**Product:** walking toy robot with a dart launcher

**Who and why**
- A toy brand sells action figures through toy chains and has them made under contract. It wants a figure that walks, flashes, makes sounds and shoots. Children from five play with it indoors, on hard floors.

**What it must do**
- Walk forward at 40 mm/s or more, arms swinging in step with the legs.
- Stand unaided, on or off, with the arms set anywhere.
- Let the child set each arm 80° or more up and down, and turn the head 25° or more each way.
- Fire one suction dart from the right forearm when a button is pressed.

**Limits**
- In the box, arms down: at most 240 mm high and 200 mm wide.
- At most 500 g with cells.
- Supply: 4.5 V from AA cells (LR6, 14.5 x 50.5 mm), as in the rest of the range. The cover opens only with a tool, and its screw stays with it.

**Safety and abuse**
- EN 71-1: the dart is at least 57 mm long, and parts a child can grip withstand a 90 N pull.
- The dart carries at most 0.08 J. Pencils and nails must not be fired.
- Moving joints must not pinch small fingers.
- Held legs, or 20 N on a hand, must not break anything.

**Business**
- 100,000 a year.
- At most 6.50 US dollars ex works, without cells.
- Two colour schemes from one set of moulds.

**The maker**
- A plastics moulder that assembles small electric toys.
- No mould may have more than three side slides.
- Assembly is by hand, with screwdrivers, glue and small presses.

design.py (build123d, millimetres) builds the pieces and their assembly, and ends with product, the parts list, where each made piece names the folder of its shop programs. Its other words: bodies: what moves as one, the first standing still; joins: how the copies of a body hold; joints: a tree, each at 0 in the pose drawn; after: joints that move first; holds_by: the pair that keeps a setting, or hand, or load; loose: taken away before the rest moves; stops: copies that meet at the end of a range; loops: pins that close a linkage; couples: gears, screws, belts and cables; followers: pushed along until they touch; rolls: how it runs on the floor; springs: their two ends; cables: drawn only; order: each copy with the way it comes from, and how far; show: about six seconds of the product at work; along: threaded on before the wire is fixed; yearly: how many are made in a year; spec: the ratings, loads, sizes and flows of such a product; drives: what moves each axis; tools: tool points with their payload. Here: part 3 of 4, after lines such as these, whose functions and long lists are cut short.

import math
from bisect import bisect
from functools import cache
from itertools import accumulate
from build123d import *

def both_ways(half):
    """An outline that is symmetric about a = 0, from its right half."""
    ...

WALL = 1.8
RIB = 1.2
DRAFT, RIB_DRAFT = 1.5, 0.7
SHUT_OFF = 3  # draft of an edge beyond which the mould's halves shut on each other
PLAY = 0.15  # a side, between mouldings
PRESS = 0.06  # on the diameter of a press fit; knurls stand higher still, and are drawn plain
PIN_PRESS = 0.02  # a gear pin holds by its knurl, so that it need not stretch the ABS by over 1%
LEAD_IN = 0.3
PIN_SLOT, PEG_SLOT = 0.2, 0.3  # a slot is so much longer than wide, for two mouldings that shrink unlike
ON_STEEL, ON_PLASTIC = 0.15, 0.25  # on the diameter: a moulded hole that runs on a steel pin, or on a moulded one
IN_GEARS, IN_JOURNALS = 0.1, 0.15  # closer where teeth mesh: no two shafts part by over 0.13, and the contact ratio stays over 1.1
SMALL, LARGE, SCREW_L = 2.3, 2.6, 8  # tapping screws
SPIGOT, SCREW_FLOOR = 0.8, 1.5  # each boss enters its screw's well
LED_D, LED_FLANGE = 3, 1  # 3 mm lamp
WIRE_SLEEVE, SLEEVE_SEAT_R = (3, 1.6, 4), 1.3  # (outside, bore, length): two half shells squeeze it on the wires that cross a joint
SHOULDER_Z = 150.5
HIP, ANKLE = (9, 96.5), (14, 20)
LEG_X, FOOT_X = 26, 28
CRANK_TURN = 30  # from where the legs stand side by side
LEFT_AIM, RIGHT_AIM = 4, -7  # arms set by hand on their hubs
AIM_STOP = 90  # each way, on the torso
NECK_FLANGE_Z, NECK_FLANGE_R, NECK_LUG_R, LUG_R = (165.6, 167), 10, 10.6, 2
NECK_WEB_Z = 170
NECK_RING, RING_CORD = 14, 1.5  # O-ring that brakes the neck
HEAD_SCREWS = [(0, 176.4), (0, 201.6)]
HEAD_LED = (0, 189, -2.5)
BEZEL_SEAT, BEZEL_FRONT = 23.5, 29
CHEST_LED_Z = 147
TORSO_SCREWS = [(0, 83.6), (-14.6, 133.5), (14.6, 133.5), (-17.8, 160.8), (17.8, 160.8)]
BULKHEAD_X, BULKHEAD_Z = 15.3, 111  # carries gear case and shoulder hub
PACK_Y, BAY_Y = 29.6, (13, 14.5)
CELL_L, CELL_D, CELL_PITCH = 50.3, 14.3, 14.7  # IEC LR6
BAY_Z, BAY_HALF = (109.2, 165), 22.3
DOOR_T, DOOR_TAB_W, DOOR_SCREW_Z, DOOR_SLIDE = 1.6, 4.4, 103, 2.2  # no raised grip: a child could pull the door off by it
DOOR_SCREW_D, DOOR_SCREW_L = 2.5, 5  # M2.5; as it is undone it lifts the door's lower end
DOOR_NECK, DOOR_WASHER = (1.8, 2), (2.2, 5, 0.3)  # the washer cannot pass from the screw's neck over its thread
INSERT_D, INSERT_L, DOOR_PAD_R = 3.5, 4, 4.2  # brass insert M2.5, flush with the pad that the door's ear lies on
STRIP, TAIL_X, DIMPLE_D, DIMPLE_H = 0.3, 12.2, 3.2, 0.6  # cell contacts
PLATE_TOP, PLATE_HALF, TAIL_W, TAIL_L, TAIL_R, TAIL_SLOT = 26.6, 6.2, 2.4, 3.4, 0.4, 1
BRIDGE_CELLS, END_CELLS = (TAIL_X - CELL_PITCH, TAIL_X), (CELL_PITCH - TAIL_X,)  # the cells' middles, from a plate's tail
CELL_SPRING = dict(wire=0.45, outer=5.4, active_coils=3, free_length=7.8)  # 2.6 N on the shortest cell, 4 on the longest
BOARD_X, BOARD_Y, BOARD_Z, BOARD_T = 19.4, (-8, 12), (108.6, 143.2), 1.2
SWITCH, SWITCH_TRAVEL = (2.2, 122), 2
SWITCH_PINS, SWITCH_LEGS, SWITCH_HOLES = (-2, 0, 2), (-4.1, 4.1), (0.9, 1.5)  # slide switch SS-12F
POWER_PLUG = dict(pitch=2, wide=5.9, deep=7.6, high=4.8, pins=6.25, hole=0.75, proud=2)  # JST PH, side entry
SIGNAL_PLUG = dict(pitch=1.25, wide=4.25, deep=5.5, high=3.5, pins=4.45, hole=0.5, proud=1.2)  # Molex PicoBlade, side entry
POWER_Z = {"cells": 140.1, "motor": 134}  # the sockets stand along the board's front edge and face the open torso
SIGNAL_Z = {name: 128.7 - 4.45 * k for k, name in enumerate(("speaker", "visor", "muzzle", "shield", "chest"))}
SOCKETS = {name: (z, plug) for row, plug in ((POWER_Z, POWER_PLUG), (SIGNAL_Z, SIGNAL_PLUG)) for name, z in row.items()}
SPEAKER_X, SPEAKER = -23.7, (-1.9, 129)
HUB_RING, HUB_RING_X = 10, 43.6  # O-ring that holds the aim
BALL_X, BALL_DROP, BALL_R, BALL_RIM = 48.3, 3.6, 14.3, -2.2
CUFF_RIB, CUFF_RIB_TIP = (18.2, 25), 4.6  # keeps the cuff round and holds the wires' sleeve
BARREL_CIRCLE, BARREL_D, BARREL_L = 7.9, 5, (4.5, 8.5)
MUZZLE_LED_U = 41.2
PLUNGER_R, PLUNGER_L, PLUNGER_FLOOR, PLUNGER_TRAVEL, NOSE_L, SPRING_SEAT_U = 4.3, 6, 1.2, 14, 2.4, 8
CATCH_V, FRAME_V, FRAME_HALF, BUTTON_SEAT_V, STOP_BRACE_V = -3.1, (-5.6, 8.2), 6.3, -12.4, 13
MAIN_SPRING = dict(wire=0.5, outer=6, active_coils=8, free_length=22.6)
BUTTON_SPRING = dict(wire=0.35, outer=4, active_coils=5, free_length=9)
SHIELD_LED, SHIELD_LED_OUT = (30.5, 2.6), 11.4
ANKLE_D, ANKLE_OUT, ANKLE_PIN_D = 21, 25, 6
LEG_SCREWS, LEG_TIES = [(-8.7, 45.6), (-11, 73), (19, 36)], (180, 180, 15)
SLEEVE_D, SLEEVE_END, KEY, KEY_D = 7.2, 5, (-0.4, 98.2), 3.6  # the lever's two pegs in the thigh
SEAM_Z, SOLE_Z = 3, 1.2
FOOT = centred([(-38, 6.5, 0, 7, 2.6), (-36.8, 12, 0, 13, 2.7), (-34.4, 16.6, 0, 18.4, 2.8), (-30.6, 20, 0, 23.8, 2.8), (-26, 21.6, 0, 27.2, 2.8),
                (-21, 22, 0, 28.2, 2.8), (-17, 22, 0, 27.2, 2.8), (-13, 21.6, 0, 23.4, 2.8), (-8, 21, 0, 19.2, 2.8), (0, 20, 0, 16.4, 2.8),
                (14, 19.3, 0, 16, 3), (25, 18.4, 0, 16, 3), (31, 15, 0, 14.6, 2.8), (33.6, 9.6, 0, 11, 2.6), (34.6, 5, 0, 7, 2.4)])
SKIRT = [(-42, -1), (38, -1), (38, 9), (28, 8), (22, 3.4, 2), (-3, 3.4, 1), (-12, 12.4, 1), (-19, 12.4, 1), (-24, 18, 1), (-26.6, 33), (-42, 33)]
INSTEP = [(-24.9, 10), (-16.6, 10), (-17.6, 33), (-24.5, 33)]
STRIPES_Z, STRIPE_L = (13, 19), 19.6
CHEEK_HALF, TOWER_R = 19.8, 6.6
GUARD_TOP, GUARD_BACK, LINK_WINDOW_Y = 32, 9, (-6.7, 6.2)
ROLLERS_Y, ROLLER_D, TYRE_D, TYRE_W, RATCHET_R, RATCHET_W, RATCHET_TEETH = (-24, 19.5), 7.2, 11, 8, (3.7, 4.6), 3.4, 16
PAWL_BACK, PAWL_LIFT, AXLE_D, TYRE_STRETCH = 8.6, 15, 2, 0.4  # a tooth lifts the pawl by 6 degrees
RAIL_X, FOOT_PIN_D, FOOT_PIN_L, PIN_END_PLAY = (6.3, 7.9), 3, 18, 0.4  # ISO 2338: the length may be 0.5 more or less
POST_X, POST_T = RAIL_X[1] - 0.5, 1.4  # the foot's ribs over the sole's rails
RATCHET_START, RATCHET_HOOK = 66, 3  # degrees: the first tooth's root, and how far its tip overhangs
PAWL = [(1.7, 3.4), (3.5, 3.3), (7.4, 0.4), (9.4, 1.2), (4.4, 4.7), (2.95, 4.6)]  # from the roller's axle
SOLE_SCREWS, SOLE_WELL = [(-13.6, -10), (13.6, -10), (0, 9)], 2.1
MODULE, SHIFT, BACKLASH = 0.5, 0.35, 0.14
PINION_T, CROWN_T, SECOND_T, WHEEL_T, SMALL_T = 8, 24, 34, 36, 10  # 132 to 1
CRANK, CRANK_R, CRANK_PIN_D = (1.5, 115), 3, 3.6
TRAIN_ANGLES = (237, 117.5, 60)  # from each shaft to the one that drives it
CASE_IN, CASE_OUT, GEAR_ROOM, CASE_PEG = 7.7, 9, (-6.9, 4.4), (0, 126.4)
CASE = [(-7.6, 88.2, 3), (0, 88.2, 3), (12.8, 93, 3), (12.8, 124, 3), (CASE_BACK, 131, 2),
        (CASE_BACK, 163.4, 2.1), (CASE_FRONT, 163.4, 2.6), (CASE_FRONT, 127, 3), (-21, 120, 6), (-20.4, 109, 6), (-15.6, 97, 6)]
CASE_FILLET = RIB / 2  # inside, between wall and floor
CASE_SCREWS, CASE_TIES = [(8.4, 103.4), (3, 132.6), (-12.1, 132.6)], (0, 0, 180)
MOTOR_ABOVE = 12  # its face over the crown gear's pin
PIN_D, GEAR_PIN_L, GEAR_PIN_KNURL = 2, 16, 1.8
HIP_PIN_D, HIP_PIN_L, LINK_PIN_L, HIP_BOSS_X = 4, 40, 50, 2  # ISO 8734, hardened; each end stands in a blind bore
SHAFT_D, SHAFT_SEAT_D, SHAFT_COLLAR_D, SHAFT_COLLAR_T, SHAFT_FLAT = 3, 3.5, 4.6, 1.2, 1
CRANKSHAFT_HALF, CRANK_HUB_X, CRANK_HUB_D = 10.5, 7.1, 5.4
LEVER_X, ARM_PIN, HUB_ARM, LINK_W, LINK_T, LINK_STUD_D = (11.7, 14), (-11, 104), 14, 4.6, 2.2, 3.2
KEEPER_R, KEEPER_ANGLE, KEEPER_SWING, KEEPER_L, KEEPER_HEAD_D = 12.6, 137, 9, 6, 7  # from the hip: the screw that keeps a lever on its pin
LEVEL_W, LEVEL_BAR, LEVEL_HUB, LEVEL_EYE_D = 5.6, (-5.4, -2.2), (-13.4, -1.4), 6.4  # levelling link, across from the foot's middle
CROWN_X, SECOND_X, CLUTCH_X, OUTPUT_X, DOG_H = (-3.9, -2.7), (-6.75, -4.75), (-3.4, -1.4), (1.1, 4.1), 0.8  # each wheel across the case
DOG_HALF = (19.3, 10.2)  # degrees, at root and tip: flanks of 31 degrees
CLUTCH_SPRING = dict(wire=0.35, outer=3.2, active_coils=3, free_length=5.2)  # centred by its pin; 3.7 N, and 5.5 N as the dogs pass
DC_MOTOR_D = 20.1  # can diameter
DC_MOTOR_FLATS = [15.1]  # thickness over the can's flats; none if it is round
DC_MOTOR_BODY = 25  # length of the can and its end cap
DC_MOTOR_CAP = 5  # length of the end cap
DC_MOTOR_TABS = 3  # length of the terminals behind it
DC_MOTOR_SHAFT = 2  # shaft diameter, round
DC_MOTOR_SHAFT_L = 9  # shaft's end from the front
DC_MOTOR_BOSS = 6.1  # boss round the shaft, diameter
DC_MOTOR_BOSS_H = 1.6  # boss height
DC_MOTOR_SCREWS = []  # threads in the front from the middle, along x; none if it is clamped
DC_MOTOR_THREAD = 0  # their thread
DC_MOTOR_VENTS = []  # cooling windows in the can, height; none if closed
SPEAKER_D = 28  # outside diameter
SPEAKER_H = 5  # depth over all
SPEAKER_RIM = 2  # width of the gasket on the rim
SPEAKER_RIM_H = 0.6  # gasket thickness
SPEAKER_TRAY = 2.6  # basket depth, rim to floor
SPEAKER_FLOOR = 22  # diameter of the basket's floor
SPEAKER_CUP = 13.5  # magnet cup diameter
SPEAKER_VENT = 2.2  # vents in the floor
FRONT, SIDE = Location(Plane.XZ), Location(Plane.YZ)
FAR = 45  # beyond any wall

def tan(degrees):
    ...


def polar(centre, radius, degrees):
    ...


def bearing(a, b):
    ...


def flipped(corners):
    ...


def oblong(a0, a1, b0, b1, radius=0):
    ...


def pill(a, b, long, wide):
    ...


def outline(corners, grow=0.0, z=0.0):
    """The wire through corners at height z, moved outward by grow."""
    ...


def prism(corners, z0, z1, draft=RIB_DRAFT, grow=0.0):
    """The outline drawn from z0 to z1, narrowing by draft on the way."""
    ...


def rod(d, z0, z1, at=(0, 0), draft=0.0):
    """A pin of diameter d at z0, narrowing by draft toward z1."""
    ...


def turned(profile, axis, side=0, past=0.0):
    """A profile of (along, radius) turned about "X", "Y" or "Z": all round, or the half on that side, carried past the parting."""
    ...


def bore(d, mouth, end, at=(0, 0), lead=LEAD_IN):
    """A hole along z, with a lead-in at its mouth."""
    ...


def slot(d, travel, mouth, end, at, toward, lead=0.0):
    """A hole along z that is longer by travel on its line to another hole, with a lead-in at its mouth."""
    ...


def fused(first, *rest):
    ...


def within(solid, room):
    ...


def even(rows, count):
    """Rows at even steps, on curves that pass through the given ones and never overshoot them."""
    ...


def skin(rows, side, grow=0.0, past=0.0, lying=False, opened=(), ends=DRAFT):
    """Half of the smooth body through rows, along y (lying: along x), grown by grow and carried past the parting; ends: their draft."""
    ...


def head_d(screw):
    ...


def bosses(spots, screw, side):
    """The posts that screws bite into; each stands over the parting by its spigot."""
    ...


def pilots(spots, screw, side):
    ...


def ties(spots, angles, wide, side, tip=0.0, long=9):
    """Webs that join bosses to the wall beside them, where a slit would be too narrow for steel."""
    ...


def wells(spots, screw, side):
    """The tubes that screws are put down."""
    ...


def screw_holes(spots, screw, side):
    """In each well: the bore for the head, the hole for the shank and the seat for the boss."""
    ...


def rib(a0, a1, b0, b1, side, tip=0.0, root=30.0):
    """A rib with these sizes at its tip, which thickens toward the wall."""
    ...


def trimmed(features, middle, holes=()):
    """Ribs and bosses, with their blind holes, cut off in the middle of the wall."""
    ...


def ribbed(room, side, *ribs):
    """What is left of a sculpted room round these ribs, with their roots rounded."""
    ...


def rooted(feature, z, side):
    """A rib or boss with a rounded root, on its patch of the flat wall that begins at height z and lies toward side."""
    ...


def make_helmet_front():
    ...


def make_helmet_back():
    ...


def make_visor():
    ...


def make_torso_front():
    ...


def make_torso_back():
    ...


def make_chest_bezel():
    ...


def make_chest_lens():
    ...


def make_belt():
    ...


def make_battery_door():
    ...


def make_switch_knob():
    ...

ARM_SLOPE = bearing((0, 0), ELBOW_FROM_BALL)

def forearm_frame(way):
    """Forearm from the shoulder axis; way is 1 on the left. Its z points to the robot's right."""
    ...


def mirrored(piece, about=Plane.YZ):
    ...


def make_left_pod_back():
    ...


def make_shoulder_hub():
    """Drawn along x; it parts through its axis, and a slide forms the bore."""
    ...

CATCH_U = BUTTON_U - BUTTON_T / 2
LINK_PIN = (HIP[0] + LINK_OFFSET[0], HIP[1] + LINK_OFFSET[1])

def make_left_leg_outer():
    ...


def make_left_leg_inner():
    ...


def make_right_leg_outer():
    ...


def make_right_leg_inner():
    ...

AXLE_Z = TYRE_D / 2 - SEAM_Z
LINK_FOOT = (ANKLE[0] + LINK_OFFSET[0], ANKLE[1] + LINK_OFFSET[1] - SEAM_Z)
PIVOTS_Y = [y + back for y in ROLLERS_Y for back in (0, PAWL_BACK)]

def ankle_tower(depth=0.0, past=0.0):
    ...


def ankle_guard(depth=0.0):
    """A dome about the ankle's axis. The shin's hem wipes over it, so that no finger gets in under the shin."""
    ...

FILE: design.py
def foot_room(depth=WALL, past=1.0):
    guard = ankle_guard(depth).solid()
    if depth == WALL:
        guard = guard.fillet(WALL / 2, guard.edges().filter_by_position(Axis.Z, 10, GUARD_TOP))
    return fused(skin(FOOT, 1, -depth, past), ankle_tower(depth, past + 0.2), guard)


def ankle_holes(grow=0.0):
    return [SIDE * rod(ANKLE_PIN_D + 0.25 + 2 * grow, way * (CHEEK_HALF - 2.4), way * 60, (ANKLE[0], ANKLE[1] - SEAM_Z)) for way in (1, -1)]


def stripe_fields(grow=0.0, out=60):
    return [FRONT * prism(pill(0, z, STRIPE_L + 3, 3.8), 26, out, -1.0, grow) for z in STRIPES_Z]


def link_window(grow=0.0):
    return prism(oblong(-RAIL_X[0], RAIL_X[0], *LINK_WINDOW_Y, 0.5), GUARD_TOP - 6, GUARD_TOP + 1, RIB_DRAFT, grow)


def pawl_stop():
    """Where the blade's highest corner stands when it is lifted, from the roller's axle."""
    pivot, corner = (PAWL_BACK, 0), PAWL[-1]
    return polar(pivot, math.dist(pivot, corner), bearing(pivot, corner) - PAWL_LIFT)


def roller_ribs(y):
    """Two ribs shut the sole's notches for axle and pawl, and the pawl meets the third long before it could fall over centre."""
    back, high = pawl_stop()
    sides = [rib(way * POST_X - POST_T / 2, way * POST_X + POST_T / 2, y - 1.8, y + PAWL_BACK + 1.8, 1, AXLE_Z + AXLE_D / 2 + 0.1, FAR) for way in (1, -1)]
    ribs = fused(rib(-POST_X, POST_X, y + back - RIB / 2, y + back + RIB / 2, 1, AXLE_Z + high, FAR), *sides).solid()
    upright = ribs.edges().filter_by(lambda edge: edge.length > FAR / 2)
    return ribs.fillet(RIB / 2, upright.filter_by_position(Axis.Y, y + back - RIB, y + back + RIB))


def make_foot():
    across = lambda corners: SIDE * prism(corners, -30, 30, 0)
    with BuildPart() as foot:
        add(skin(FOOT, 1))
        add(within(skin(FOOT, 1, 0.9), fused(across(SKIRT), across(INSTEP))))
        stripes = [FRONT * prism(pill(0, z, STRIPE_L, 1.8), 25, 45, 1.0, 0.15) for z in STRIPES_Z]
        add(fused(*stripe_fields(out=44)).cut(*stripes) - skin(FOOT, 1, 0.2), mode=Mode.SUBTRACT)
        add([ankle_tower(), ankle_guard()])
        add(ribbed(foot_room(), 1, *(roller_ribs(y) for y in ROLLERS_Y)), mode=Mode.SUBTRACT)
        inside = [Pos(0, 0, SOLE_WELL + SPIGOT) * post for post in bosses(SOLE_SCREWS, LARGE, 1)]
        for way in (1, -1):  # a post shuts the sole's notch, and a stepped rib stands at each end of the link's pin
            span, (y, z) = (way * POST_X - POST_T / 2, way * POST_X + POST_T / 2), LINK_FOOT
            inside += [rib(*sorted((way * x, way * CHEEK_HALF)), y - RIB / 2, y + RIB / 2, 1, z + tip, FAR)
                       for x, tip in ((POST_X, FOOT_PIN_D / 2 + 0.6), (FOOT_PIN_L / 2 + PIN_END_PLAY, -FOOT_PIN_D / 2))]
            inside.append(rib(*span, y - 2.4, y + 2.4, 1, z + FOOT_PIN_D / 2 + 0.1, FAR))
        add(trimmed(inside, foot_room(WALL / 2, 1.5), [Pos(0, 0, SOLE_WELL + SPIGOT) * hole for hole in pilots(SOLE_SCREWS, LARGE, 1)]))
        add([link_window(), *ankle_holes()], mode=Mode.SUBTRACT)
    return foot.part


def sole_outline(inset):
    rows = [(wide - inset, s + inset * (s < -36) - inset * (s > 33)) for s, _, wide, *_ in even(FOOT, 40)]
    right = [Vector(x, y) for x, y in rows]
    left = [Vector(-x, y) for x, y in reversed(rows)]
    return Face(Wire([Edge.make_spline(right), Edge.make_line(right[-1], left[0]), Edge.make_spline(left), Edge.make_line(left[-1], right[0])]))


def sole_wells(grow=0.0):
    return [rod(head_d(LARGE) + 0.6 + 2 * grow, SOLE_Z - SEAM_Z - 1, SOLE_WELL - SCREW_FLOOR + grow, at, 1) for at in SOLE_SCREWS]


def make_sole():
    floor, top = SOLE_Z - SEAM_Z, AXLE_Z + AXLE_D / 2 + 0.05
    wheel = TYRE_W + RATCHET_W
    with BuildPart() as sole:
        extrude(sole_outline(0), amount=-floor, dir=(0, 0, -1))
        for way in (1, -1):
            rail, end = sorted(way * x for x in RAIL_X), sorted(way * (FOOT_PIN_L / 2 + PIN_END_PLAY + x) for x in (0, RIB))
            add([prism(oblong(*rail, y - 3, y + PAWL_BACK + 2.6), -0.5, top, RIB_DRAFT) for y in ROLLERS_Y])
            add([prism(oblong(*end, y - 2, y + 2), -0.5, top, RIB_DRAFT) for y in ROLLERS_Y])  # these shut the axles in
            add(prism(oblong(*rail, LINK_FOOT[0] - 3.4, LINK_FOOT[0] + 3.4), -0.5, LINK_FOOT[1] + FOOT_PIN_D / 2 + 0.05, RIB_DRAFT, 0.1))
        notches = [(y, AXLE_Z, (AXLE_D + ON_STEEL) / 2) for y in PIVOTS_Y] + [(*LINK_FOOT, (FOOT_PIN_D + ON_STEEL) / 2)]
        for y, z, r in notches:
            notch = both_ways([(r, -r, r - 0.02), (r + 0.02, r - LEAD_IN), (r + 1.02, r + 1 - LEAD_IN)])
            add(SIDE * Pos(y, z) * prism(notch, -RAIL_X[1] - 0.5, RAIL_X[1] + 0.5, 0), mode=Mode.SUBTRACT)
        add([prism(oblong(-wheel / 2 - 0.4, wheel / 2 + 0.4, y - 5.4, y + 5.4, 0.5), floor - 1, 1, 0) for y in ROLLERS_Y], mode=Mode.SUBTRACT)
        add([rod(head_d(LARGE) + 0.5 + 2 * RIB, -0.5, SOLE_WELL + SPIGOT, at, 1) for at in SOLE_SCREWS])
        add(sole_wells(), mode=Mode.SUBTRACT)
        for at in SOLE_SCREWS:
            add([rod(LARGE + 0.2, -1, 6, at), rod(2 * LARGE + 0.2, SOLE_WELL, 6, at)], mode=Mode.SUBTRACT)
    return sole.part


def make_roller():
    """When the foot is pushed back, a hooked tooth meets the pawl and draws it in."""
    (root, tip), half, step = RATCHET_R, (TYRE_W + RATCHET_W) / 2, 360 / RATCHET_TEETH
    tooth = [(root, 0), (tip, -RATCHET_HOOK), (tip, 4 - RATCHET_HOOK)]
    with BuildPart() as roller:
        add(prism([polar((0, 0), r, RATCHET_START + k * step + lag) for k in range(RATCHET_TEETH) for r, lag in tooth], -half, RATCHET_W - half))
        add(turned([(RATCHET_W - half, 0), (RATCHET_W - half, ROLLER_D / 2),
                    (half - 0.3, ROLLER_D / 2 - 0.11), (half, ROLLER_D / 2 - 0.4), (half, 0)], "Z"))
        add(bore(AXLE_D + ON_STEEL, half, -half - 1), mode=Mode.SUBTRACT)
    return roller.part


def make_tyre():
    with BuildPart() as tyre:
        Cylinder(TYRE_D / 2, TYRE_W - 0.2)
        fillet(tyre.edges().filter_by(GeomType.CIRCLE), 0.6)
        Cylinder((ROLLER_D - TYRE_STRETCH) / 2 - 0.05, TYRE_W, mode=Mode.SUBTRACT)
    return tyre.part


def make_pawl():
    """About its own pivot; it lies on the ratchet by its weight, under a rib of the foot."""
    blade, shoulder, end, pin = 0.2 - (TYRE_W + RATCHET_W) / 2, RAIL_X[0] - 0.2, RAIL_X[1], AXLE_D / 2 - 0.05
    with BuildPart() as pawl:
        add(prism([(y - PAWL_BACK, z) for y, z in PAWL], blade, blade + RATCHET_W - 0.6, 0))
        add(turned([(-end, 0), (-end, pin), (-shoulder, pin), (-shoulder, 1.8),
                    (blade, 1.8), (shoulder, 1.65), (shoulder, pin), (end, pin), (end, 0)], "Z"))
    return pawl.part


# ---- Drive, in the side view, with z across the robot

CLUTCH = polar(CRANK, MODULE * (WHEEL_T + SMALL_T) / 2, TRAIN_ANGLES[0])
SECOND = polar(CLUTCH, MODULE * (WHEEL_T + SMALL_T) / 2, TRAIN_ANGLES[1])
CROWN = polar(SECOND, MODULE * (SECOND_T + SMALL_T) / 2, TRAIN_ANGLES[2])
GEAR_PINS = (CROWN, SECOND, CLUTCH)
MOTOR_Z = CROWN[1] + MOTOR_ABOVE
HUB_PIN = (-HUB_ARM, SHOULDER_Z)
KEEPER = polar(HIP, KEEPER_R, KEEPER_ANGLE)
GEARS_FROM, GEARS_TO = GEAR_ROOM[0] + PLAY, GEAR_ROOM[1] - PLAY
LEVER_ANGLE = bearing(HIP, CRANK)


def gear(teeth, shift, z0, z1):
    """Involute teeth of 20 degrees, the first on +x."""
    pitch = MODULE * teeth / 2
    base, root, tip = pitch * math.cos(math.radians(20)), pitch + MODULE * (shift - 1.25), pitch + MODULE * (shift + 1 - 0.15 * (shift > 0))
    involute = lambda r: math.tan(a := math.acos(min(base / r, 1))) - a
    half = lambda r: math.degrees((MODULE * (math.pi / 2 + 2 * shift * tan(20)) - BACKLASH / 2) / (2 * pitch) + involute(pitch) - involute(r))
    radii, edges = (root, (max(base, root) + tip) / 2, tip), []
    for k in range(teeth):
        spot = lambda r, way, k=k: (*polar((0, 0), r, 360 * k / teeth + way * half(r)), z0)
        edges += [Edge.make_three_point_arc(*(spot(r, -1) for r in radii)), Edge.make_line(spot(tip, -1), spot(tip, 1)),
                  Edge.make_three_point_arc(*(spot(r, 1) for r in reversed(radii))), Edge.make_line(spot(root, 1), spot(root, -1, k + 1))]
    return Solid.extrude(Face(Wire(edges)), (0, 0, z1 - z0))


def dogs(z0, z1, start):
    """Six ramped teeth of the slip clutch."""
    quad = lambda a, wide, z: Wire.make_polygon([(*polar((0, 0), r / math.cos(math.radians(wide)), a + way * wide), z)
                                                 for r, way in ((2.1, -1), (4, -1), (4, 1), (2.1, 1))])
    return [Solid.make_loft([quad(start + 60 * k, DOG_HALF[0], z0), quad(start + 60 * k, DOG_HALF[1], z1)], ruled=True) for k in range(6)]


def make_crown_gear():
    (z0, z1), pitch = CROWN_X, MODULE * CROWN_T / 2
    tooth = SIDE * prism(both_ways([(0.42, z1 - 0.1), (0.11, -MODULE * PINION_T / 2 + 0.3)]), pitch - 0.2, pitch + 0.8, 0)
    with BuildPart() as crown:
        add([rod(2 * pitch + 1.8, z0, z1), gear(SMALL_T, SHIFT, GEARS_FROM, z0), rod(3.9, z1, GEARS_TO, draft=RIB_DRAFT)])
        add([tooth.rotate(Axis.Z, 360 * k / CROWN_T) for k in range(CROWN_T)])
        add(bore(PIN_D + IN_GEARS, GEARS_FROM, CASE_IN), mode=Mode.SUBTRACT)
    return crown.part


def make_second_gear():
    z0, z1 = SECOND_X
    with BuildPart() as second:
        add([gear(SECOND_T, -SHIFT, z0, z1), gear(SMALL_T, SHIFT, z1, CLUTCH_X[1] + 0.5),
             rod(3.9, CLUTCH_X[1] + 0.5, GEARS_TO, draft=RIB_DRAFT)])
        add(bore(PIN_D + IN_GEARS, z0, CASE_IN), mode=Mode.SUBTRACT)
    return second.part


def make_clutch_wheel():
    z0, z1 = CLUTCH_X
    with BuildPart() as wheel:
        add([gear(WHEEL_T, -SHIFT, z0, z1), *dogs(z1, z1 + DOG_H, 0)])
        add(bore(PIN_D + IN_GEARS, z0, CASE_IN), mode=Mode.SUBTRACT)
    return wheel.part


def make_clutch_pinion():
    z = CLUTCH_X[1] + DOG_H
    with BuildPart() as pinion:
        add([rod(8.8, z, z + 1.4), gear(SMALL_T, SHIFT, z + 1.4, GEAR_ROOM[1] - 0.03), *dogs(z, z - DOG_H, 30)])
        add(bore(PIN_D + IN_GEARS, z, CASE_IN), mode=Mode.SUBTRACT)
    return pinion.part


def make_output_gear():
    """It is pressed up to the shaft's collar, and its hub centres the shaft in the left half of the case."""
    z0, z1 = OUTPUT_X
    with BuildPart() as wheel:
        add([gear(WHEEL_T, -SHIFT, z0, z1), rod(CRANK_HUB_D, z1, CRANK_HUB_X - 0.4)])
        chamfer(wheel.edges().group_by(Axis.Z)[-1], LEAD_IN)
        add(bore(SHAFT_SEAT_D - PRESS, z0, CASE_IN), mode=Mode.SUBTRACT)
    return wheel.part


def gear_pin_profile():
    """(length, radius), from the knurled end."""
    r, edge = PIN_D / 2, PIN_D / 10
    return [(0, 0), (0, r - edge), (edge, r), (GEAR_PIN_L - edge, r), (GEAR_PIN_L, r - edge), (GEAR_PIN_L, 0)]


def make_gear_pin():
    with BuildPart() as pin:
        add(turned(gear_pin_profile(), "Z"))
    return pin.part


def shaft_profile():
    """(length, radius), as headed."""
    r, seat, collar = SHAFT_D / 2, SHAFT_SEAT_D / 2, OUTPUT_X[0] - SHAFT_COLLAR_T
    end = [(CRANK_HUB_X - 0.5, seat), (CRANK_HUB_X - 0.1, r), (CRANKSHAFT_HALF - LEAD_IN, r), (CRANKSHAFT_HALF, r - LEAD_IN), (CRANKSHAFT_HALF, 0)]
    return [*flipped(end[::-1]), (collar, seat), (collar, SHAFT_COLLAR_D / 2), (OUTPUT_X[0], SHAFT_COLLAR_D / 2), (OUTPUT_X[0], seat), *end]


def shaft_flat(way, grow=0.0):
    return prism(oblong(-3, 3, SHAFT_FLAT - grow, 3), way * (CRANK_HUB_X - 0.1), way * (CRANKSHAFT_HALF + 1), 0)


def make_crankshaft():
    """Both flats lie on one side, so that two like cranks go on only half a turn apart."""
    with BuildPart() as shaft:
        add(turned(shaft_profile(), "Z"))
        add([shaft_flat(way) for way in (1, -1)], mode=Mode.SUBTRACT)
    return shaft.part


def make_crank():
    face = LEVER_X[0] - 0.2
    with BuildPart() as crank:
        add([rod(CRANK_HUB_D, CASE_OUT + 0.2, CRANK_HUB_X),
             rod(2 * CRANK_R + CRANK_PIN_D + 0.8, CASE_OUT + 0.2, face), rod(CRANK_PIN_D, face, LEVER_X[1] + 0.2, (CRANK_R, 0))])
        chamfer(crank.edges().group_by(Axis.Z)[-1] + crank.edges().group_by(Axis.Z)[0], LEAD_IN)
        add(bore(SHAFT_D - PRESS, CRANK_HUB_X, CRANKSHAFT_HALF) - shaft_flat(1, PRESS / 2), mode=Mode.SUBTRACT)
    return crank.part


def case_half(side):
    """All five pins are pressed into the right half and stand fast while the gears go on; the left half slides over their ends.
    The hip pin locates it, and the other four stand in slots that point to the hip; the clutch pin's lies across its line to the crank."""
    y, face, post = CROWN[0], GEAR_ROOM[side > 0], side * (LEVER_X[1] + 0.2)
    with BuildPart() as case:
        add(prism(CASE, 0, side * CASE_OUT))
        fillet(case.edges().group_by(Axis.Z)[-(side > 0)], CASE_FILLET + RIB)
        add(prism(CASE, -side, side * CASE_IN, grow=-RIB), mode=Mode.SUBTRACT)
        fillet(case.edges().filter_by_position(Axis.Z, side * CASE_IN - 0.01, side * CASE_IN + 0.01), CASE_FILLET)
        inside = [rib(y - 11, y + 11, MOTOR_Z - RIB - 0.1, MOTOR_Z - 0.1, side),
                  *(rod(HIP_PIN_D + 3, side * HIP_BOSS_X, side * CASE_OUT, at, -RIB_DRAFT) for at in (HIP, LINK_PIN))]
        inside += [rod(d + 2 * RIB, face, side * CASE_OUT, at, -RIB_DRAFT) for d, at in (*((PIN_D, at) for at in GEAR_PINS), (CRANK_HUB_D, CRANK))]
        inside += wells(CASE_SCREWS, SMALL, 1) if side > 0 else bosses(CASE_SCREWS, SMALL, -1) + ties(CASE_SCREWS, CASE_TIES, 3.6, -1)
        inside = [rooted(feature, side * CASE_IN, side) for feature in inside]
        add(trimmed(inside, prism(CASE, -side * 1.5, side * (CASE_IN + RIB / 2), grow=-RIB / 2), pilots(CASE_SCREWS, SMALL, -1) if side < 0 else ()))
        peg = Pos(*CASE_PEG) * turned([(side * (CASE_OUT - 0.2), 0), (side * (CASE_OUT - 0.2), 2.8),
                                       (side * (BULKHEAD_X - 0.8), 2.72), (side * (BULKHEAD_X - 0.8), 2), (side * 17, 2), (side * 17, 0)], "Z")
        keeper = rod(2 * SMALL, post, side * (CASE_OUT - 0.2), KEEPER, -RIB_DRAFT)  # stands through the lever's slot
        add([rooted(feature, side * CASE_OUT, -side) for feature in (peg, keeper)])
        add(rod(2, side * 7, side * 15.6, CASE_PEG, 0.5), mode=Mode.SUBTRACT)
        add(Pos(y, 0) * turned([(MOTOR_Z - 3, 0), (MOTOR_Z - 3, DC_MOTOR_BOSS / 2 + 0.05),
                                (MOTOR_Z + 1, DC_MOTOR_BOSS / 2 + 0.05), (MOTOR_Z + 1, 0)], "Y"), mode=Mode.SUBTRACT)
        add(motor_window(side), mode=Mode.SUBTRACT)
        add([rod(0.8 * SMALL, side * 5, post + side, KEEPER), bore(CRANK_HUB_D + IN_JOURNALS, face, side * 10, CRANK)], mode=Mode.SUBTRACT)
        if side > 0:
            add([*(slot(PIN_D + 0.05, PIN_SLOT, face, GEAR_PIN_L - CASE_OUT + 0.9, at, HIP, 0.5) for at in GEAR_PINS),
                 bore(HIP_PIN_D + 0.05, HIP_BOSS_X, 10, HIP, 0.5), slot(HIP_PIN_D + 0.05, PIN_SLOT, HIP_BOSS_X, 10, LINK_PIN, HIP, 0.5),
                 *screw_holes(CASE_SCREWS, SMALL, 1)], mode=Mode.SUBTRACT)
        else:
            add([*(bore(PIN_D - PIN_PRESS, face, -10, at) for at in GEAR_PINS),
                 *(bore(HIP_PIN_D - PRESS, -HIP_BOSS_X, -10, at) for at in (HIP, LINK_PIN))], mode=Mode.SUBTRACT)
    return case.part


def motor_window(side, grow=0.0):
    """Over the motor's rear bearing and tags."""
    return prism(oblong(CROWN[0] - 8, CROWN[0] + 8, MOTOR_Z + DC_MOTOR_BODY - 1, MOTOR_Z + DC_MOTOR_BODY + 3), -side, side * (3.4 + grow), SHUT_OFF, grow)


def make_gear_case_left():
    return case_half(1)


def make_gear_case_right():
    return case_half(-1)


def bar(a, b, wide):
    """A round-ended bar from a to b, for a sketch."""
    half, r = (math.dist(a, b) + wide) / 2, wide / 2
    return Pos((a[0] + b[0]) / 2, (a[1] + b[1]) / 2) * Rot(0, 0, bearing(a, b)) * Face(outline(oblong(-half, half, -r, r, r - 0.01)))


@cache
def make_left_leg_lever():
    (x0, x1), reach, end = LEVER_X, math.dist(HIP, CRANK), LEG_X + SLEEVE_END
    near, far = polar(HIP, reach - CRANK_R - 0.2, LEVER_ANGLE), polar(HIP, reach + CRANK_R + 0.2, LEVER_ANGLE)
    with BuildPart() as lever:
        with BuildSketch(Plane.XY.offset(x0)):
            add([bar(HIP, far, CRANK_PIN_D + 6), bar(HIP, ARM_PIN, 6),
                 bar(HIP, KEY, 5.6), bar(ARM_PIN, CRANK, 6), Face(outline([HIP, CRANK, ARM_PIN]))])
            add(bar(near, far, CRANK_PIN_D + ON_PLASTIC), mode=Mode.SUBTRACT)
            arc = Edge.make_three_point_arc(*(polar(HIP, KEEPER_R, KEEPER_ANGLE + way * KEEPER_SWING) for way in (-1, 0, 1)))
            SlotArc(arc, 2 * SMALL + 0.4, mode=Mode.SUBTRACT)
        extrude(amount=x1 - x0)
        add([rod(SLEEVE_D + 0.3, x1, end, HIP, 0.6), rod(KEY_D + 0.17, x1, LEG_X - 2.2, KEY, 0.6),
             rod(SLEEVE_D, x0, CASE_OUT + 0.2, HIP), rod(LINK_STUD_D, x0, CASE_OUT + 0.4, ARM_PIN)])
        add([rod(HIP_PIN_D + ON_STEEL + 0.25, CASE_OUT, HIP_PIN_L / 2 + 0.8, HIP, 0.6), bore(HIP_PIN_D + 0.2, CASE_OUT + 0.2, CASE_OUT + 1, HIP, 0.5),
             rod(0.8 * LARGE, end + 0.4, end - 8.5, HIP, 0.6)], mode=Mode.SUBTRACT)
    return lever.part


def make_right_leg_lever():
    return mirrored(make_left_leg_lever(), Plane.XY)


def make_arm_link():
    long = math.dist(ARM_PIN, HUB_PIN)
    with BuildPart() as link:
        with BuildSketch():
            add(bar((0, 0), (long, 0), LINK_W))
            with Locations((0, 0), (long, 0)):
                Circle(3.1)
        extrude(amount=LINK_T / 2, both=True)
        add([bore(LINK_STUD_D + ON_PLASTIC, way * LINK_T / 2, -way * 0.2, (at, 0)) for at in (0, long) for way in (1, -1)], mode=Mode.SUBTRACT)
    return link.part


def make_levelling_link():
    """Its upper hub holds 10 of the pin and is closed over its end; the lever's keeper lets the leg float by only 0.2."""
    long, (z0, z1), foot = math.dist(HIP, ANKLE), LEVEL_BAR, RAIL_X[0] - 0.2
    with BuildPart() as link:
        with BuildSketch(Plane.XY.offset(z0)):
            add(bar((0, 0), (long, 0), LEVEL_W))
            with Locations((0, 0), (long, 0)):
                Circle(LEVEL_EYE_D / 2)
        extrude(amount=z1 - z0)
        add([rod(LEVEL_EYE_D - 0.02, z, end, draft=RIB_DRAFT) for z, end in zip(LEVEL_BAR, LEVEL_HUB)])
        add([rod(LEVEL_EYE_D - 0.8, z, end, (long, 0), 1) for z, end in zip(LEVEL_BAR, (-foot, foot))])
        add([rod(HIP_PIN_D + ON_STEEL + 0.25, LEVEL_HUB[0] - 0.5, LINK_PIN_L / 2 + 0.6 - FOOT_X, draft=0.6),
             bore(HIP_PIN_D + 0.2, LEVEL_HUB[0], LEVEL_HUB[0] + 1, lead=0.5),
             bore(FOOT_PIN_D + ON_STEEL, foot, -foot - 1, (long, 0))], mode=Mode.SUBTRACT)
    return link.part


# ---- Contacts and board

CELL_Y = BAY_Y[1] + CELL_D / 2 + 0.2


def contact_outline(cells, tail_end):
    """A cell contact in the flat: the plate that stands on the bay's floor, and its tail."""
    x0, x1, half = min(min(cells) - PLATE_HALF, -TAIL_W), max(cells) + PLATE_HALF, TAIL_W / 2
    return [(half, tail_end), (half, BAY_Y[1]), (x1, BAY_Y[1], 0.5), (x1, PLATE_TOP, 1),
            (x0, PLATE_TOP, 1), (x0, BAY_Y[1], 0.5), (-half, BAY_Y[1]), (-half, tail_end)]


def contact_blank(cells, tail_end):
    """At each cell a dimple meets the plus end, or centres the spring."""
    dimples = lambda z: [rod(DIMPLE_D + 2 * DIMPLE_H, z, z + DIMPLE_H, (x, CELL_Y), 45) for x in cells]
    return fused(prism(contact_outline(cells, tail_end), 0, STRIP, 0), *dimples(STRIP)).cut(*dimples(0))


def contact(cells):
    """It slides down two grooves; its tail passes through the bay's floor and is bent over behind it."""
    bend, outer = BAY_Y[0], TAIL_R + STRIP
    with BuildPart() as plate:
        add(contact_blank(cells, bend + TAIL_R))
        with BuildSketch(Plane.YZ.offset(-TAIL_W / 2)):
            add(Face(outline([(bend + TAIL_R + 0.1, 0), (bend + TAIL_R + 0.1, STRIP),
                              (bend, STRIP, TAIL_R), (bend, outer + TAIL_L), (bend - STRIP, outer + TAIL_L), (bend - STRIP, 0, outer)])))
        extrude(amount=TAIL_W)
    return plate.part


def make_bridge_contact():
    return contact(BRIDGE_CELLS)


def make_end_contact():
    return contact(END_CELLS)


def make_board():
    with BuildPart() as board:
        add(prism(oblong(*BOARD_Y, *BOARD_Z), 0, BOARD_T, 0))
        with Locations(*((SWITCH[0], SWITCH[1] + d) for d in SWITCH_PINS)):
            Cylinder(SWITCH_HOLES[0] / 2, 5, mode=Mode.SUBTRACT)
        with Locations(*((SWITCH[0], SWITCH[1] + d) for d in SWITCH_LEGS)):
            Cylinder(SWITCH_HOLES[1] / 2, 5, mode=Mode.SUBTRACT)
        for z, plug in SOCKETS.values():
            with Locations(*((BOARD_Y[0] + plug["pins"], z + way * plug["pitch"] / 2) for way in (1, -1))):
                Cylinder(plug["hole"] / 2, 5, mode=Mode.SUBTRACT)
    return board.part


# ---- Bought parts

LOW, HIGH = (Align.CENTER, Align.CENTER, Align.MIN), (Align.CENTER, Align.CENTER, Align.MAX)


def make_pin(d, long):
    """ISO 2338 and ISO 8734."""
    with BuildPart() as pin:
        Cylinder(d / 2, long, align=LOW)
        chamfer(pin.edges().filter_by(GeomType.CIRCLE), d / 10)
    return pin.part


def make_motor_pinion():
    with BuildPart() as pinion:
        add(gear(PINION_T, 0, DC_MOTOR_SHAFT_L - 5, DC_MOTOR_SHAFT_L))
        add(rod(PIN_D - 0.01, 0, 10), mode=Mode.SUBTRACT)
    return pinion.part


def make_screw(d, long=SCREW_L, washer_d=0):
    r, high = head_d(d) / 2, 0.83 * d
    with BuildPart() as screw:
        add(turned([(-long, 0), (-long, 0.1 * d), (0.8 * d - long, d / 2), (0, d / 2), (0, r), (0.55 * high, r), (high, 0.66 * r), (high, 0)], "Z"))
        if washer_d:
            Cylinder(washer_d / 2, 0.6, align=LOW)
        add(cross_recess(d, high), mode=Mode.SUBTRACT)
    return screw.part


def cross_recess(d, top):
    return [prism(oblong(-a, a, -b, b), top - 0.415 * d, top + 1, 0) for a, b in ((0.5 * d, 0.11 * d), (0.11 * d, 0.5 * d))]


def make_door_screw():
    """ISO 7045's head, on a neck that is thinner than the thread."""
    d, long, (neck_d, neck_l), high = DOOR_SCREW_D, DOOR_SCREW_L, DOOR_NECK, 2.1
    with BuildPart() as screw:
        add(turned([(-long, 0), (-long, d / 2 - LEAD_IN), (LEAD_IN - long, d / 2), (-neck_l, d / 2), (-neck_l, neck_d / 2), (0, neck_d / 2),
                    (0, d), (0.45 * high, d), (high, 0.6 * d), (high, 0)], "Z"))
        add(cross_recess(d, high), mode=Mode.SUBTRACT)
    return screw.part


def make_ring(inside, outside, long):
    """A washer or an insert, from z = 0 down."""
    with BuildPart() as ring:
        Cylinder(outside / 2, long, align=HIGH)
        Cylinder(inside / 2, long, align=HIGH, mode=Mode.SUBTRACT)
    return ring.part


def plug_nose(plug, grow=0.0):
    """What enters the socket, along x from its mouth; a key on top lets it in one way only."""
    half, high, deep = plug["wide"] / 2 - 0.5 + grow, plug["high"], plug["deep"] - 2.4
    shape = both_ways([(half, 0.5 - grow), (half, high - 0.6 + grow), (0.5, high - 0.6 + grow), (0.5, high)])
    return SIDE * prism(shape, 0, deep, 0)


def make_socket(plug):
    with BuildPart() as socket:
        Box(plug["deep"], plug["wide"], plug["high"], align=(Align.MIN, Align.CENTER, Align.MIN))
        add(plug_nose(plug), mode=Mode.SUBTRACT)
        with Locations(*((plug["pins"], way * plug["pitch"] / 2) for way in (1, -1))):
            Box(0.62 * plug["hole"], 0.62 * plug["hole"], BOARD_T + 1, align=HIGH)
    return socket.part


def make_plug(plug):
    with BuildPart() as housing:
        add([plug_nose(plug, 0.02), prism(oblong(-plug["proud"], 0, -plug["wide"] / 2, plug["wide"] / 2), 0.2, plug["high"], 0)])
    return housing.part


def make_cell():
    with BuildPart() as cell:
        Cylinder(CELL_D / 2, CELL_L - 1.2, align=LOW)
        chamfer(cell.edges().filter_by(GeomType.CIRCLE), 0.4)
        Cylinder(2.55, CELL_L, align=LOW)
    return cell.part


def make_led():
    with BuildPart() as led:
        Cylinder(LED_D / 2, 5.2, align=LOW)
        fillet(led.edges().group_by(Axis.Z)[-1], LED_D / 2 - 0.05)
        Cylinder(1.9, LED_FLANGE, align=LOW)
        with Locations((-1.2, 0), (1.2, 0)):
            Box(0.5, 0.5, 4, align=HIGH)
    return led.part


def make_o_ring(bore):
    with BuildPart() as ring:
        Torus((bore + RING_CORD) / 2, RING_CORD / 2)
    return ring.part


def make_spring(sizes, fitted):
    with BuildPart() as spring:
        Cylinder(sizes["outer"] / 2, fitted, align=LOW)
        Cylinder(sizes["outer"] / 2 - sizes["wire"], fitted, align=LOW, mode=Mode.SUBTRACT)
    return spring.part


MAIN_FITTED, BUTTON_FITTED, CLUTCH_FITTED = CATCH_U - PLUNGER_FLOOR - SPRING_SEAT_U, FRAME_V[0] - BUTTON_SEAT_V, CLUTCH_X[0] - GEAR_ROOM[0]
CELL_FITTED = BAY_Z[1] - BAY_Z[0] - 2 * STRIP - DIMPLE_H - CELL_L


def make_main_spring():
    return make_spring(MAIN_SPRING, MAIN_FITTED)


def make_button_spring():
    return make_spring(BUTTON_SPRING, BUTTON_FITTED)


def make_clutch_spring():
    return make_spring(CLUTCH_SPRING, CLUTCH_FITTED)


def make_cell_spring():
    return make_spring(CELL_SPRING, CELL_FITTED)


def make_wire_sleeve():
    outside, bore, long = WIRE_SLEEVE
    with BuildPart() as sleeve:
        Cylinder(outside / 2, long)
        Cylinder(bore / 2, long, mode=Mode.SUBTRACT)
    return sleeve.part


def make_switch_body():
    with BuildPart() as body:
        Box(8.6, 4.4, 4.5, align=LOW)
        with Locations((0, 0, 4.5)):
            Box(SWITCH_TRAVEL + 2, 1.7, 2, mode=Mode.SUBTRACT)
        with Locations(*((x, 0) for x in SWITCH_PINS)):
            Box(0.6, 0.4, 3, align=HIGH)
        with Locations(*((x, 0) for x in SWITCH_LEGS)):
            Box(0.3, 1.1, 3, align=HIGH)
    return body.part

def make_switch_lever():
    with BuildPart() as lever:
        with Locations((-SWITCH_TRAVEL / 2, 0, 3.55)):
            Box(2, 1.5, 4.95, align=LOW)
    return lever.part


def dc_motor_helper(width, top, length):
    with BuildSketch(Plane.XY.offset(top)) as outline:
        Circle(width / 2)
        for flats in DC_MOTOR_FLATS:
            Rectangle(width + 1, flats + width - DC_MOTOR_D, mode=Mode.INTERSECT)
    return extrude(outline.sketch, -length)


def make_dc_motor_motor():
    top = Align.CENTER, Align.CENTER, Align.MAX
    with BuildPart() as motor:
        add(dc_motor_helper(DC_MOTOR_D, 0, DC_MOTOR_BODY - DC_MOTOR_CAP))
        fillet(motor.faces().sort_by(Axis.Z)[-1].edges(), 0.9)  # the can is drawn from sheet
        add(dc_motor_helper(DC_MOTOR_D - 1, DC_MOTOR_CAP - DC_MOTOR_BODY, DC_MOTOR_CAP))  # plastic end cap
        Cylinder(DC_MOTOR_BOSS / 2, DC_MOTOR_BOSS_H, align=(Align.CENTER, Align.CENTER, Align.MIN))
        Cylinder(DC_MOTOR_SHAFT / 2 + 0.02, 2 * DC_MOTOR_BOSS_H + 2, mode=Mode.SUBTRACT)
        with Locations((0, 0, -DC_MOTOR_BODY)):
            Cylinder(DC_MOTOR_BOSS / 2, DC_MOTOR_TABS / 2, align=top)  # rear bearing
        with Locations((-DC_MOTOR_D * 0.33, 0, -DC_MOTOR_BODY), (DC_MOTOR_D * 0.33, 0, -DC_MOTOR_BODY)):
            Box(0.4, DC_MOTOR_D * 0.1, DC_MOTOR_TABS, align=top)  # terminals
        for x in DC_MOTOR_SCREWS:
            with Locations((x, 0, 0)):
                Cylinder(DC_MOTOR_THREAD / 2, 6, mode=Mode.SUBTRACT)
        for high in DC_MOTOR_VENTS:
            with Locations((0, DC_MOTOR_D / 2, -high), (0, -DC_MOTOR_D / 2, -high)):
                Box(DC_MOTOR_D * 0.35, 4, high, mode=Mode.SUBTRACT)
    return motor.part


def make_dc_motor_shaft():
    with BuildPart() as shaft:
        with Locations((0, 0, -DC_MOTOR_BOSS_H - 0.9)):
            Cylinder(DC_MOTOR_SHAFT / 2, DC_MOTOR_SHAFT_L + DC_MOTOR_BOSS_H + 0.9, align=(Align.CENTER, Align.CENTER, Align.MIN))
        chamfer(shaft.edges().group_by(Axis.Z)[-1], 0.2)
    return shaft.part


def make_speaker_basket():
    a, b, g = SPEAKER_D / 2 - SPEAKER_RIM - 0.8, SPEAKER_FLOOR / 2, -SPEAKER_RIM_H
    with BuildPart() as basket:
        with BuildSketch(Plane.XZ):  # 0.5 mm sheet, pressed to a tray with a flat rim
            with BuildLine():
                Polyline((0, -SPEAKER_TRAY), (b, -SPEAKER_TRAY), (a, g), (SPEAKER_D / 2, g),
                         (SPEAKER_D / 2, g - 0.5), (a + 0.5, g - 0.5), (b + 0.4, -SPEAKER_TRAY - 0.5), (0, -SPEAKER_TRAY - 0.5), close=True)
            make_face()
        revolve(axis=Axis.Z)
        with PolarLocations((SPEAKER_CUP + SPEAKER_FLOOR) / 4, 6):
            Cylinder(SPEAKER_VENT / 2, 100, mode=Mode.SUBTRACT)
        with Locations((0, 0, -SPEAKER_H)):
            Cylinder(SPEAKER_CUP / 2, SPEAKER_H - SPEAKER_TRAY, align=(Align.CENTER, Align.CENTER, Align.MIN))  # the magnet in its cup
        fillet(basket.edges().group_by(Axis.Z)[0], 0.5)
    return basket.part


def make_speaker_cone():
    a, g, c = SPEAKER_D / 2 - SPEAKER_RIM, -SPEAKER_RIM_H, SPEAKER_CUP * 0.36
    roll, low = 0.07 * SPEAKER_D, -SPEAKER_TRAY + 0.6
    with BuildPart() as cone:
        with BuildSketch(Plane.XZ):  # rim, roll, cone and dome: one curve drawn twice, 0.25 mm apart
            with BuildLine():
                for up in (0, 0.25):
                    Line((a - 0.02, g + up), (a - 0.8, g + up))
                    ThreePointArc((a - 0.8, g + up), (a - 0.8 - roll / 2, g + up + 0.1 * roll), (a - 0.8 - roll, g + up))
                    Line((a - 0.8 - roll, g + up), (c, low + up))
                    ThreePointArc((c, low + up), (c / 2, low + up + 0.19 * c), (0, low + up + 0.25 * c))
                Line((a - 0.02, g), (a - 0.02, g + 0.25))
                Line((0, low + 0.25 * c), (0, low + 0.25 * c + 0.25))
            make_face()
        revolve(axis=Axis.Z)
    return cone.part


def make_speaker_gasket():
    with BuildPart() as gasket:
        Cylinder(SPEAKER_D / 2, SPEAKER_RIM_H, align=(Align.CENTER, Align.CENTER, Align.MAX))
        Cylinder(SPEAKER_D / 2 - SPEAKER_RIM, SPEAKER_RIM_H, align=(Align.CENTER, Align.CENTER, Align.MAX), mode=Mode.SUBTRACT)
    return gasket.part


def make_speaker_terminals():
    wide = (SPEAKER_FLOOR - SPEAKER_CUP) / 2 - 0.6
    with BuildPart() as terminals:
        with Locations((0, -(SPEAKER_FLOOR + SPEAKER_CUP) / 4, -SPEAKER_TRAY - 0.5)):
            Box(SPEAKER_CUP * 0.38, wide, 0.6, align=(Align.CENTER, Align.CENTER, Align.MAX))
        with Locations((-SPEAKER_CUP * 0.1, -(SPEAKER_FLOOR + SPEAKER_CUP) / 4, -SPEAKER_TRAY - 1.1),
                       (SPEAKER_CUP * 0.1, -(SPEAKER_FLOOR + SPEAKER_CUP) / 4, -SPEAKER_TRAY - 1.1)):
            Cylinder(min(wide, SPEAKER_CUP * 0.2) * 0.4, 0.2, align=(Align.CENTER, Align.CENTER, Align.MAX))  # solder
    return terminals.part




def about(at, degrees):
    """A turn about the left-right axis through (y, height)."""
    return Pos(0, *at) * Rot(degrees, 0, 0) * Pos(0, -at[0], -at[1])


def point(frame, *spot):
    return tuple(round(v, 3) for v in (frame * Pos(*spot)).position)


def way_of(frame, *along):
    return tuple(round(v, 5) for v in (frame * Pos(*along)).position - frame.position)


def in_side(x, at, turn=0.0):
    return Pos(x, *at) * SIDE * Rot(0, 0, turn)


def mesh(turn, teeth, other_teeth, angle):
    """The turn of a gear that lies in direction angle from one with that turn."""
    return angle + 180 - 180 / other_teeth + (angle - turn) * teeth / other_teeth


WAYS = {1: "left", -1: "right"}
CRANK_ANGLE = {1: LEVER_ANGLE + CRANK_TURN, -1: LEVER_ANGLE + CRANK_TURN + 180}
CRANK_PIN = {way: polar(CRANK, CRANK_R, CRANK_ANGLE[way]) for way in WAYS}
SWING = {way: bearing(HIP, CRANK_PIN[way]) - LEVER_ANGLE for way in WAYS}
LEG_AT = {way: about(HIP, SWING[way]) for way in WAYS}
ANKLE_AT = {way: point(LEG_AT[way], 0, *ANKLE)[1:] for way in WAYS}
ARM_PIN_AT = {way: point(LEG_AT[way], 0, *ARM_PIN)[1:] for way in WAYS}


def hub_turn(way):
    """How far the arm link has rocked the hub."""
    reach, link = math.dist((0, SHOULDER_Z), ARM_PIN_AT[way]), math.dist(ARM_PIN, HUB_PIN)
    return bearing((0, SHOULDER_Z), ARM_PIN_AT[way]) + 180 - math.degrees(math.acos((HUB_ARM**2 + reach**2 - link**2) / (2 * HUB_ARM * reach)))


AIM = {1: LEFT_AIM, -1: RIGHT_AIM}
AIM_RANGE = {way: [round(end * AIM_STOP - AIM[way] - hub_turn(way), 1) for end in (-1, 1)] for way in WAYS}
HUB_AT = {way: Pos(0, 0, SHOULDER_Z) * Rot(hub_turn(way), 0, 0) for way in WAYS}
HUB_PIN_AT = {way: point(HUB_AT[way], 0, -HUB_ARM, 0)[1:] for way in WAYS}
ARM_AT = {way: HUB_AT[way] * Rot(AIM[way], 0, 0) for way in WAYS}
POD_AT = {way: ARM_AT[way] * FRONT for way in WAYS}
UPPER_AT = {way: ARM_AT[way] * Pos(way * BALL_X, 0, -BALL_DROP) * Rot(ARM_SLOPE, 0, 0) for way in WAYS}
FORE_AT = {way: ARM_AT[way] * forearm_frame(way) for way in WAYS}
SHELL_AT = {way: LEG_AT[way] * Pos(way * LEG_X, 0, 0) * SIDE for way in WAYS}
FOOT_AT = {way: Pos(way * FOOT_X, ANKLE_AT[way][0] - ANKLE[0], ANKLE_AT[way][1] - ANKLE[1] + SEAM_Z) for way in WAYS}
BORE_AT = FORE_AT[-1] * Location(Plane(origin=(0, 0, 0), x_dir=(0, 0, -1), z_dir=(1, 0, 0)))  # z along the launcher's bore, y up
OVER = Rot(180, 0, 0)
CELLS_AT = [Pos(k * CELL_PITCH, CELL_Y, sum(BAY_Z) / 2) * (Pos() if k else OVER) * Pos(0, 0, (CELL_FITTED - DIMPLE_H - CELL_L) / 2) for k in (-1, 0, 1)]

if __name__ == "__main__":
    small, large = make_screw(SMALL), make_screw(LARGE)
    led, cell, hub_ring, sleeve = make_led(), make_cell(), make_o_ring(HUB_RING), make_wire_sleeve()
    gear_pin, axle, foot_pin = make_gear_pin(), make_pin(AXLE_D, FOOT_PIN_L), make_pin(FOOT_PIN_D, FOOT_PIN_L)
    cell_spring, keeper = make_cell_spring(), make_screw(SMALL, KEEPER_L, KEEPER_HEAD_D)
    power_socket, power_plug = make_socket(POWER_PLUG), make_plug(POWER_PLUG)
    signal_socket, signal_plug = make_socket(SIGNAL_PLUG), make_plug(SIGNAL_PLUG)
    foot, sole, roller, tyre, pawl, level = make_foot(), make_sole(), make_roller(), make_tyre(), make_pawl(), make_levelling_link()
    crank, hub, arm_link, bridge, end_contact = make_crank(), make_shoulder_hub(), make_arm_link(), make_bridge_contact(), make_end_contact()

    def screwed(frame, spots, side):
        return [frame * Pos(*at, side * (SPIGOT + SCREW_FLOOR)) * (OVER if side < 0 else Pos()) for at in spots]

    clutch_turn = mesh(CRANK_ANGLE[1], WHEEL_T, SMALL_T, TRAIN_ANGLES[0])
    second_turn = mesh(clutch_turn, WHEEL_T, SMALL_T, TRAIN_ANGLES[1])
    crown_turn = mesh(second_turn, SECOND_T, SMALL_T, TRAIN_ANGLES[2])
    motor_at = Location(Plane(origin=(0, CROWN[0], MOTOR_Z), x_dir=(0, 1, 0), z_dir=(0, 0, -1)))
    pinion_at = motor_at * Rot(0, 0, -90 + 180 / PINION_T - (crown_turn - 90) * CROWN_T / PINION_T)
    axles = [FOOT_AT[way] * in_side(0, (y, AXLE_Z)) for way in WAYS for y in ROLLERS_Y]
    board_at = Pos(BOARD_X, 0, 0) * SIDE
    switch_at = board_at * Pos(*SWITCH, BOARD_T) * Rot(0, 0, 90)
    power_at, signals_at = ([board_at * Pos(BOARD_Y[0], z, BOARD_T) for z in row.values()] for row in (POWER_Z, SIGNAL_Z))
    door_screw_at = lambda y: Pos(0, y, DOOR_SCREW_Z) * Rot(-90, 0, 0)
    speaker_at = Pos(SPEAKER_X, *SPEAKER) * SIDE * OVER
    floor_at, roof_at = Pos(0, 0, BAY_Z[0]), Pos(0, 0, BAY_Z[1]) * Rot(0, 180, 0)
    sleeves_at = [Pos(0, 0, NECK_WEB_Z), *(UPPER_AT[way] * Pos(way * CUFF_RIB[0], CUFF_RIB[1]) * Rot(90, 0, 0) for way in WAYS)]
    link_x = CASE_OUT + 0.3 + LINK_T / 2

    assembly = Compound(children=[
        FRONT * make_torso_back(),  # Torso back-1
        FRONT * make_torso_front(),  # Torso front-1
        FRONT * make_chest_bezel(),  # Chest bezel-1
        FRONT * make_chest_lens(),  # Chest lens-1
        FRONT * make_belt(),  # Belt-1
        *[at * large for at in screwed(FRONT, TORSO_SCREWS, -1)],  # Torso screw
        Pos(0, PACK_Y, 0) * FRONT * Rot(0, 180, 0) * make_battery_door(),  # Battery door-1
        door_screw_at(PACK_Y + DOOR_T - 0.2) * make_door_screw(),  # Door screw-1
        door_screw_at(PACK_Y + DOOR_WASHER[2]) * make_ring(*DOOR_WASHER),  # Door washer-1
        door_screw_at(PACK_Y) * make_ring(DOOR_SCREW_D, INSERT_D, INSERT_L),  # Door insert-1
        *[at * cell for at in CELLS_AT],  # Cell
        *[at * Pos(0, 0, -CELL_FITTED) * cell_spring for at in CELLS_AT],  # Cell spring
        *[at * Pos(-TAIL_X, 0, 0) * bridge for at in (floor_at, roof_at)],  # Bridge contact
        *[at * Pos(TAIL_X, 0, 0) * end_contact for at in (floor_at, roof_at)],  # End contact
        board_at * make_board(),  # Board-1
        switch_at * make_switch_body(),  # Switch-1
        switch_at * make_switch_lever(),  # Switch lever-1
        switch_at * Pos(-SWITCH_TRAVEL / 2, 0, 4.6) * make_switch_knob(),  # Switch knob-1
        *[at * power_socket for at in power_at],  # Power socket
        *[at * power_plug for at in power_at],  # Power plug
        *[at * signal_socket for at in signals_at],  # Signal socket
        *[at * signal_plug for at in signals_at],  # Signal plug
        speaker_at * make_speaker_basket(),  # Speaker basket-1
        speaker_at * make_speaker_cone(),  # Speaker cone-1
        speaker_at * make_speaker_gasket(),  # Speaker gasket-1
        speaker_at * make_speaker_terminals(),  # Speaker terminals-1
        FRONT * Pos(0, CHEST_LED_Z, BEZEL_SEAT - WALL - LED_FLANGE) * Rot(0, 0, 90) * led,  # LED-1
        FRONT * Pos(*HEAD_LED) * led,  # LED-2
        BORE_AT * Pos(0, BARREL_CIRCLE, MUZZLE_LED_U - LED_FLANGE) * led,  # LED-3
        FORE_AT[1] * Pos(*SHIELD_LED, -SHIELD_LED_OUT) * OVER * Rot(0, 0, 90) * led,  # LED-4
        FRONT * make_helmet_back(),  # Helmet back-1
        FRONT * make_helmet_front(),  # Helmet front-1
        FRONT * make_visor(),  # Visor-1
        *[at * small for at in screwed(FRONT, HEAD_SCREWS, -1)],  # Helmet screw
        Pos(0, 0, NECK_FLANGE_Z[1] + 1.5) * make_o_ring(NECK_RING),  # Neck ring-1
        *[at * sleeve for at in sleeves_at],  # Wire sleeve
        SIDE * make_gear_case_right(),  # Gear case right-1
        SIDE * make_gear_case_left(),  # Gear case left-1
        *[at * small for at in screwed(SIDE, CASE_SCREWS, 1)],  # Case screw
        motor_at * make_dc_motor_motor(),  # Motor-1
        pinion_at * make_dc_motor_shaft(),  # Motor shaft-1
        pinion_at * make_motor_pinion(),  # Motor pinion-1
        in_side(0, CROWN, crown_turn) * make_crown_gear(),  # Crown gear-1
        in_side(0, SECOND, second_turn) * make_second_gear(),  # Second gear-1
        in_side(0, CLUTCH, clutch_turn) * make_clutch_wheel(),  # Clutch wheel-1
        in_side(0, CLUTCH, clutch_turn) * make_clutch_pinion(),  # Clutch pinion-1
        in_side(GEAR_ROOM[0], CLUTCH) * make_clutch_spring(),  # Clutch spring-1
        *[in_side(-CASE_OUT, at) * gear_pin for at in GEAR_PINS],  # Gear pin
        in_side(0, CRANK, CRANK_ANGLE[1]) * make_output_gear(),  # Output gear-1
        in_side(0, CRANK, CRANK_ANGLE[1]) * make_crankshaft(),  # Crankshaft-1
        in_side(0, CRANK, CRANK_ANGLE[1]) * crank,  # Crank-1
        in_side(0, CRANK, CRANK_ANGLE[1]) * Rot(0, 180, 0) * crank,  # Crank-2
        in_side(-HIP_PIN_L / 2, HIP) * make_pin(HIP_PIN_D, HIP_PIN_L),  # Hip pin-1
        in_side(-LINK_PIN_L / 2, LINK_PIN) * make_pin(HIP_PIN_D, LINK_PIN_L),  # Link pin-1
        LEG_AT[1] * SIDE * make_left_leg_lever(),  # Left leg lever-1
        LEG_AT[-1] * SIDE * make_right_leg_lever(),  # Right leg lever-1
        *[in_side(way * (LEVER_X[1] + 0.2), KEEPER) * (OVER if way < 0 else Pos()) * keeper for way in WAYS],  # Lever screw
        SHELL_AT[1] * make_left_leg_inner(),  # Left leg inner-1
        SHELL_AT[1] * make_left_leg_outer(),  # Left leg outer-1
        SHELL_AT[-1] * make_right_leg_inner(),  # Right leg inner-1
        SHELL_AT[-1] * make_right_leg_outer(),  # Right leg outer-1
        *[at * large for way in WAYS for at in screwed(SHELL_AT[way], LEG_SCREWS, -way)],  # Leg screw
        *[SHELL_AT[way] * Pos(*HIP, way * (SLEEVE_END + SCREW_FLOOR)) * (OVER if way < 0 else Pos()) * large for way in WAYS],  # Hip screw
        *[in_side(way * FOOT_X, LINK_PIN, bearing(HIP, ANKLE_AT[way])) * (OVER if way < 0 else Pos()) * level for way in WAYS],  # Levelling link
        *[FOOT_AT[way] * in_side(-FOOT_PIN_L / 2, LINK_FOOT) * foot_pin for way in WAYS],  # Foot pin
        *[FOOT_AT[way] * foot for way in WAYS],  # Foot
        *[FOOT_AT[way] * sole for way in WAYS],  # Sole
        *[FOOT_AT[way] * Pos(*at, SOLE_WELL - SCREW_FLOOR) * OVER * large for way in WAYS for at in SOLE_SCREWS],  # Sole screw
        *[at * roller for at in axles],  # Roller
        *[at * Pos(0, 0, RATCHET_W / 2) * tyre for at in axles],  # Tyre
        *[at * Pos(0, 0, -FOOT_PIN_L / 2) * axle for at in axles],  # Axle
        *[at * Pos(PAWL_BACK, 0) * pawl for at in axles],  # Pawl
        *[in_side(way * link_x, ARM_PIN_AT[way], bearing(ARM_PIN_AT[way], HUB_PIN_AT[way])) * arm_link for way in WAYS],  # Arm link
        *[HUB_AT[way] * Rot(0, 90 - 90 * way, 0) * hub for way in WAYS],  # Shoulder hub
        *[HUB_AT[way] * in_side(way * HUB_RING_X, (0, 0)) * hub_ring for way in WAYS],  # Hub ring
        POD_AT[1] * make_left_pod_back(),  # Left pod back-1
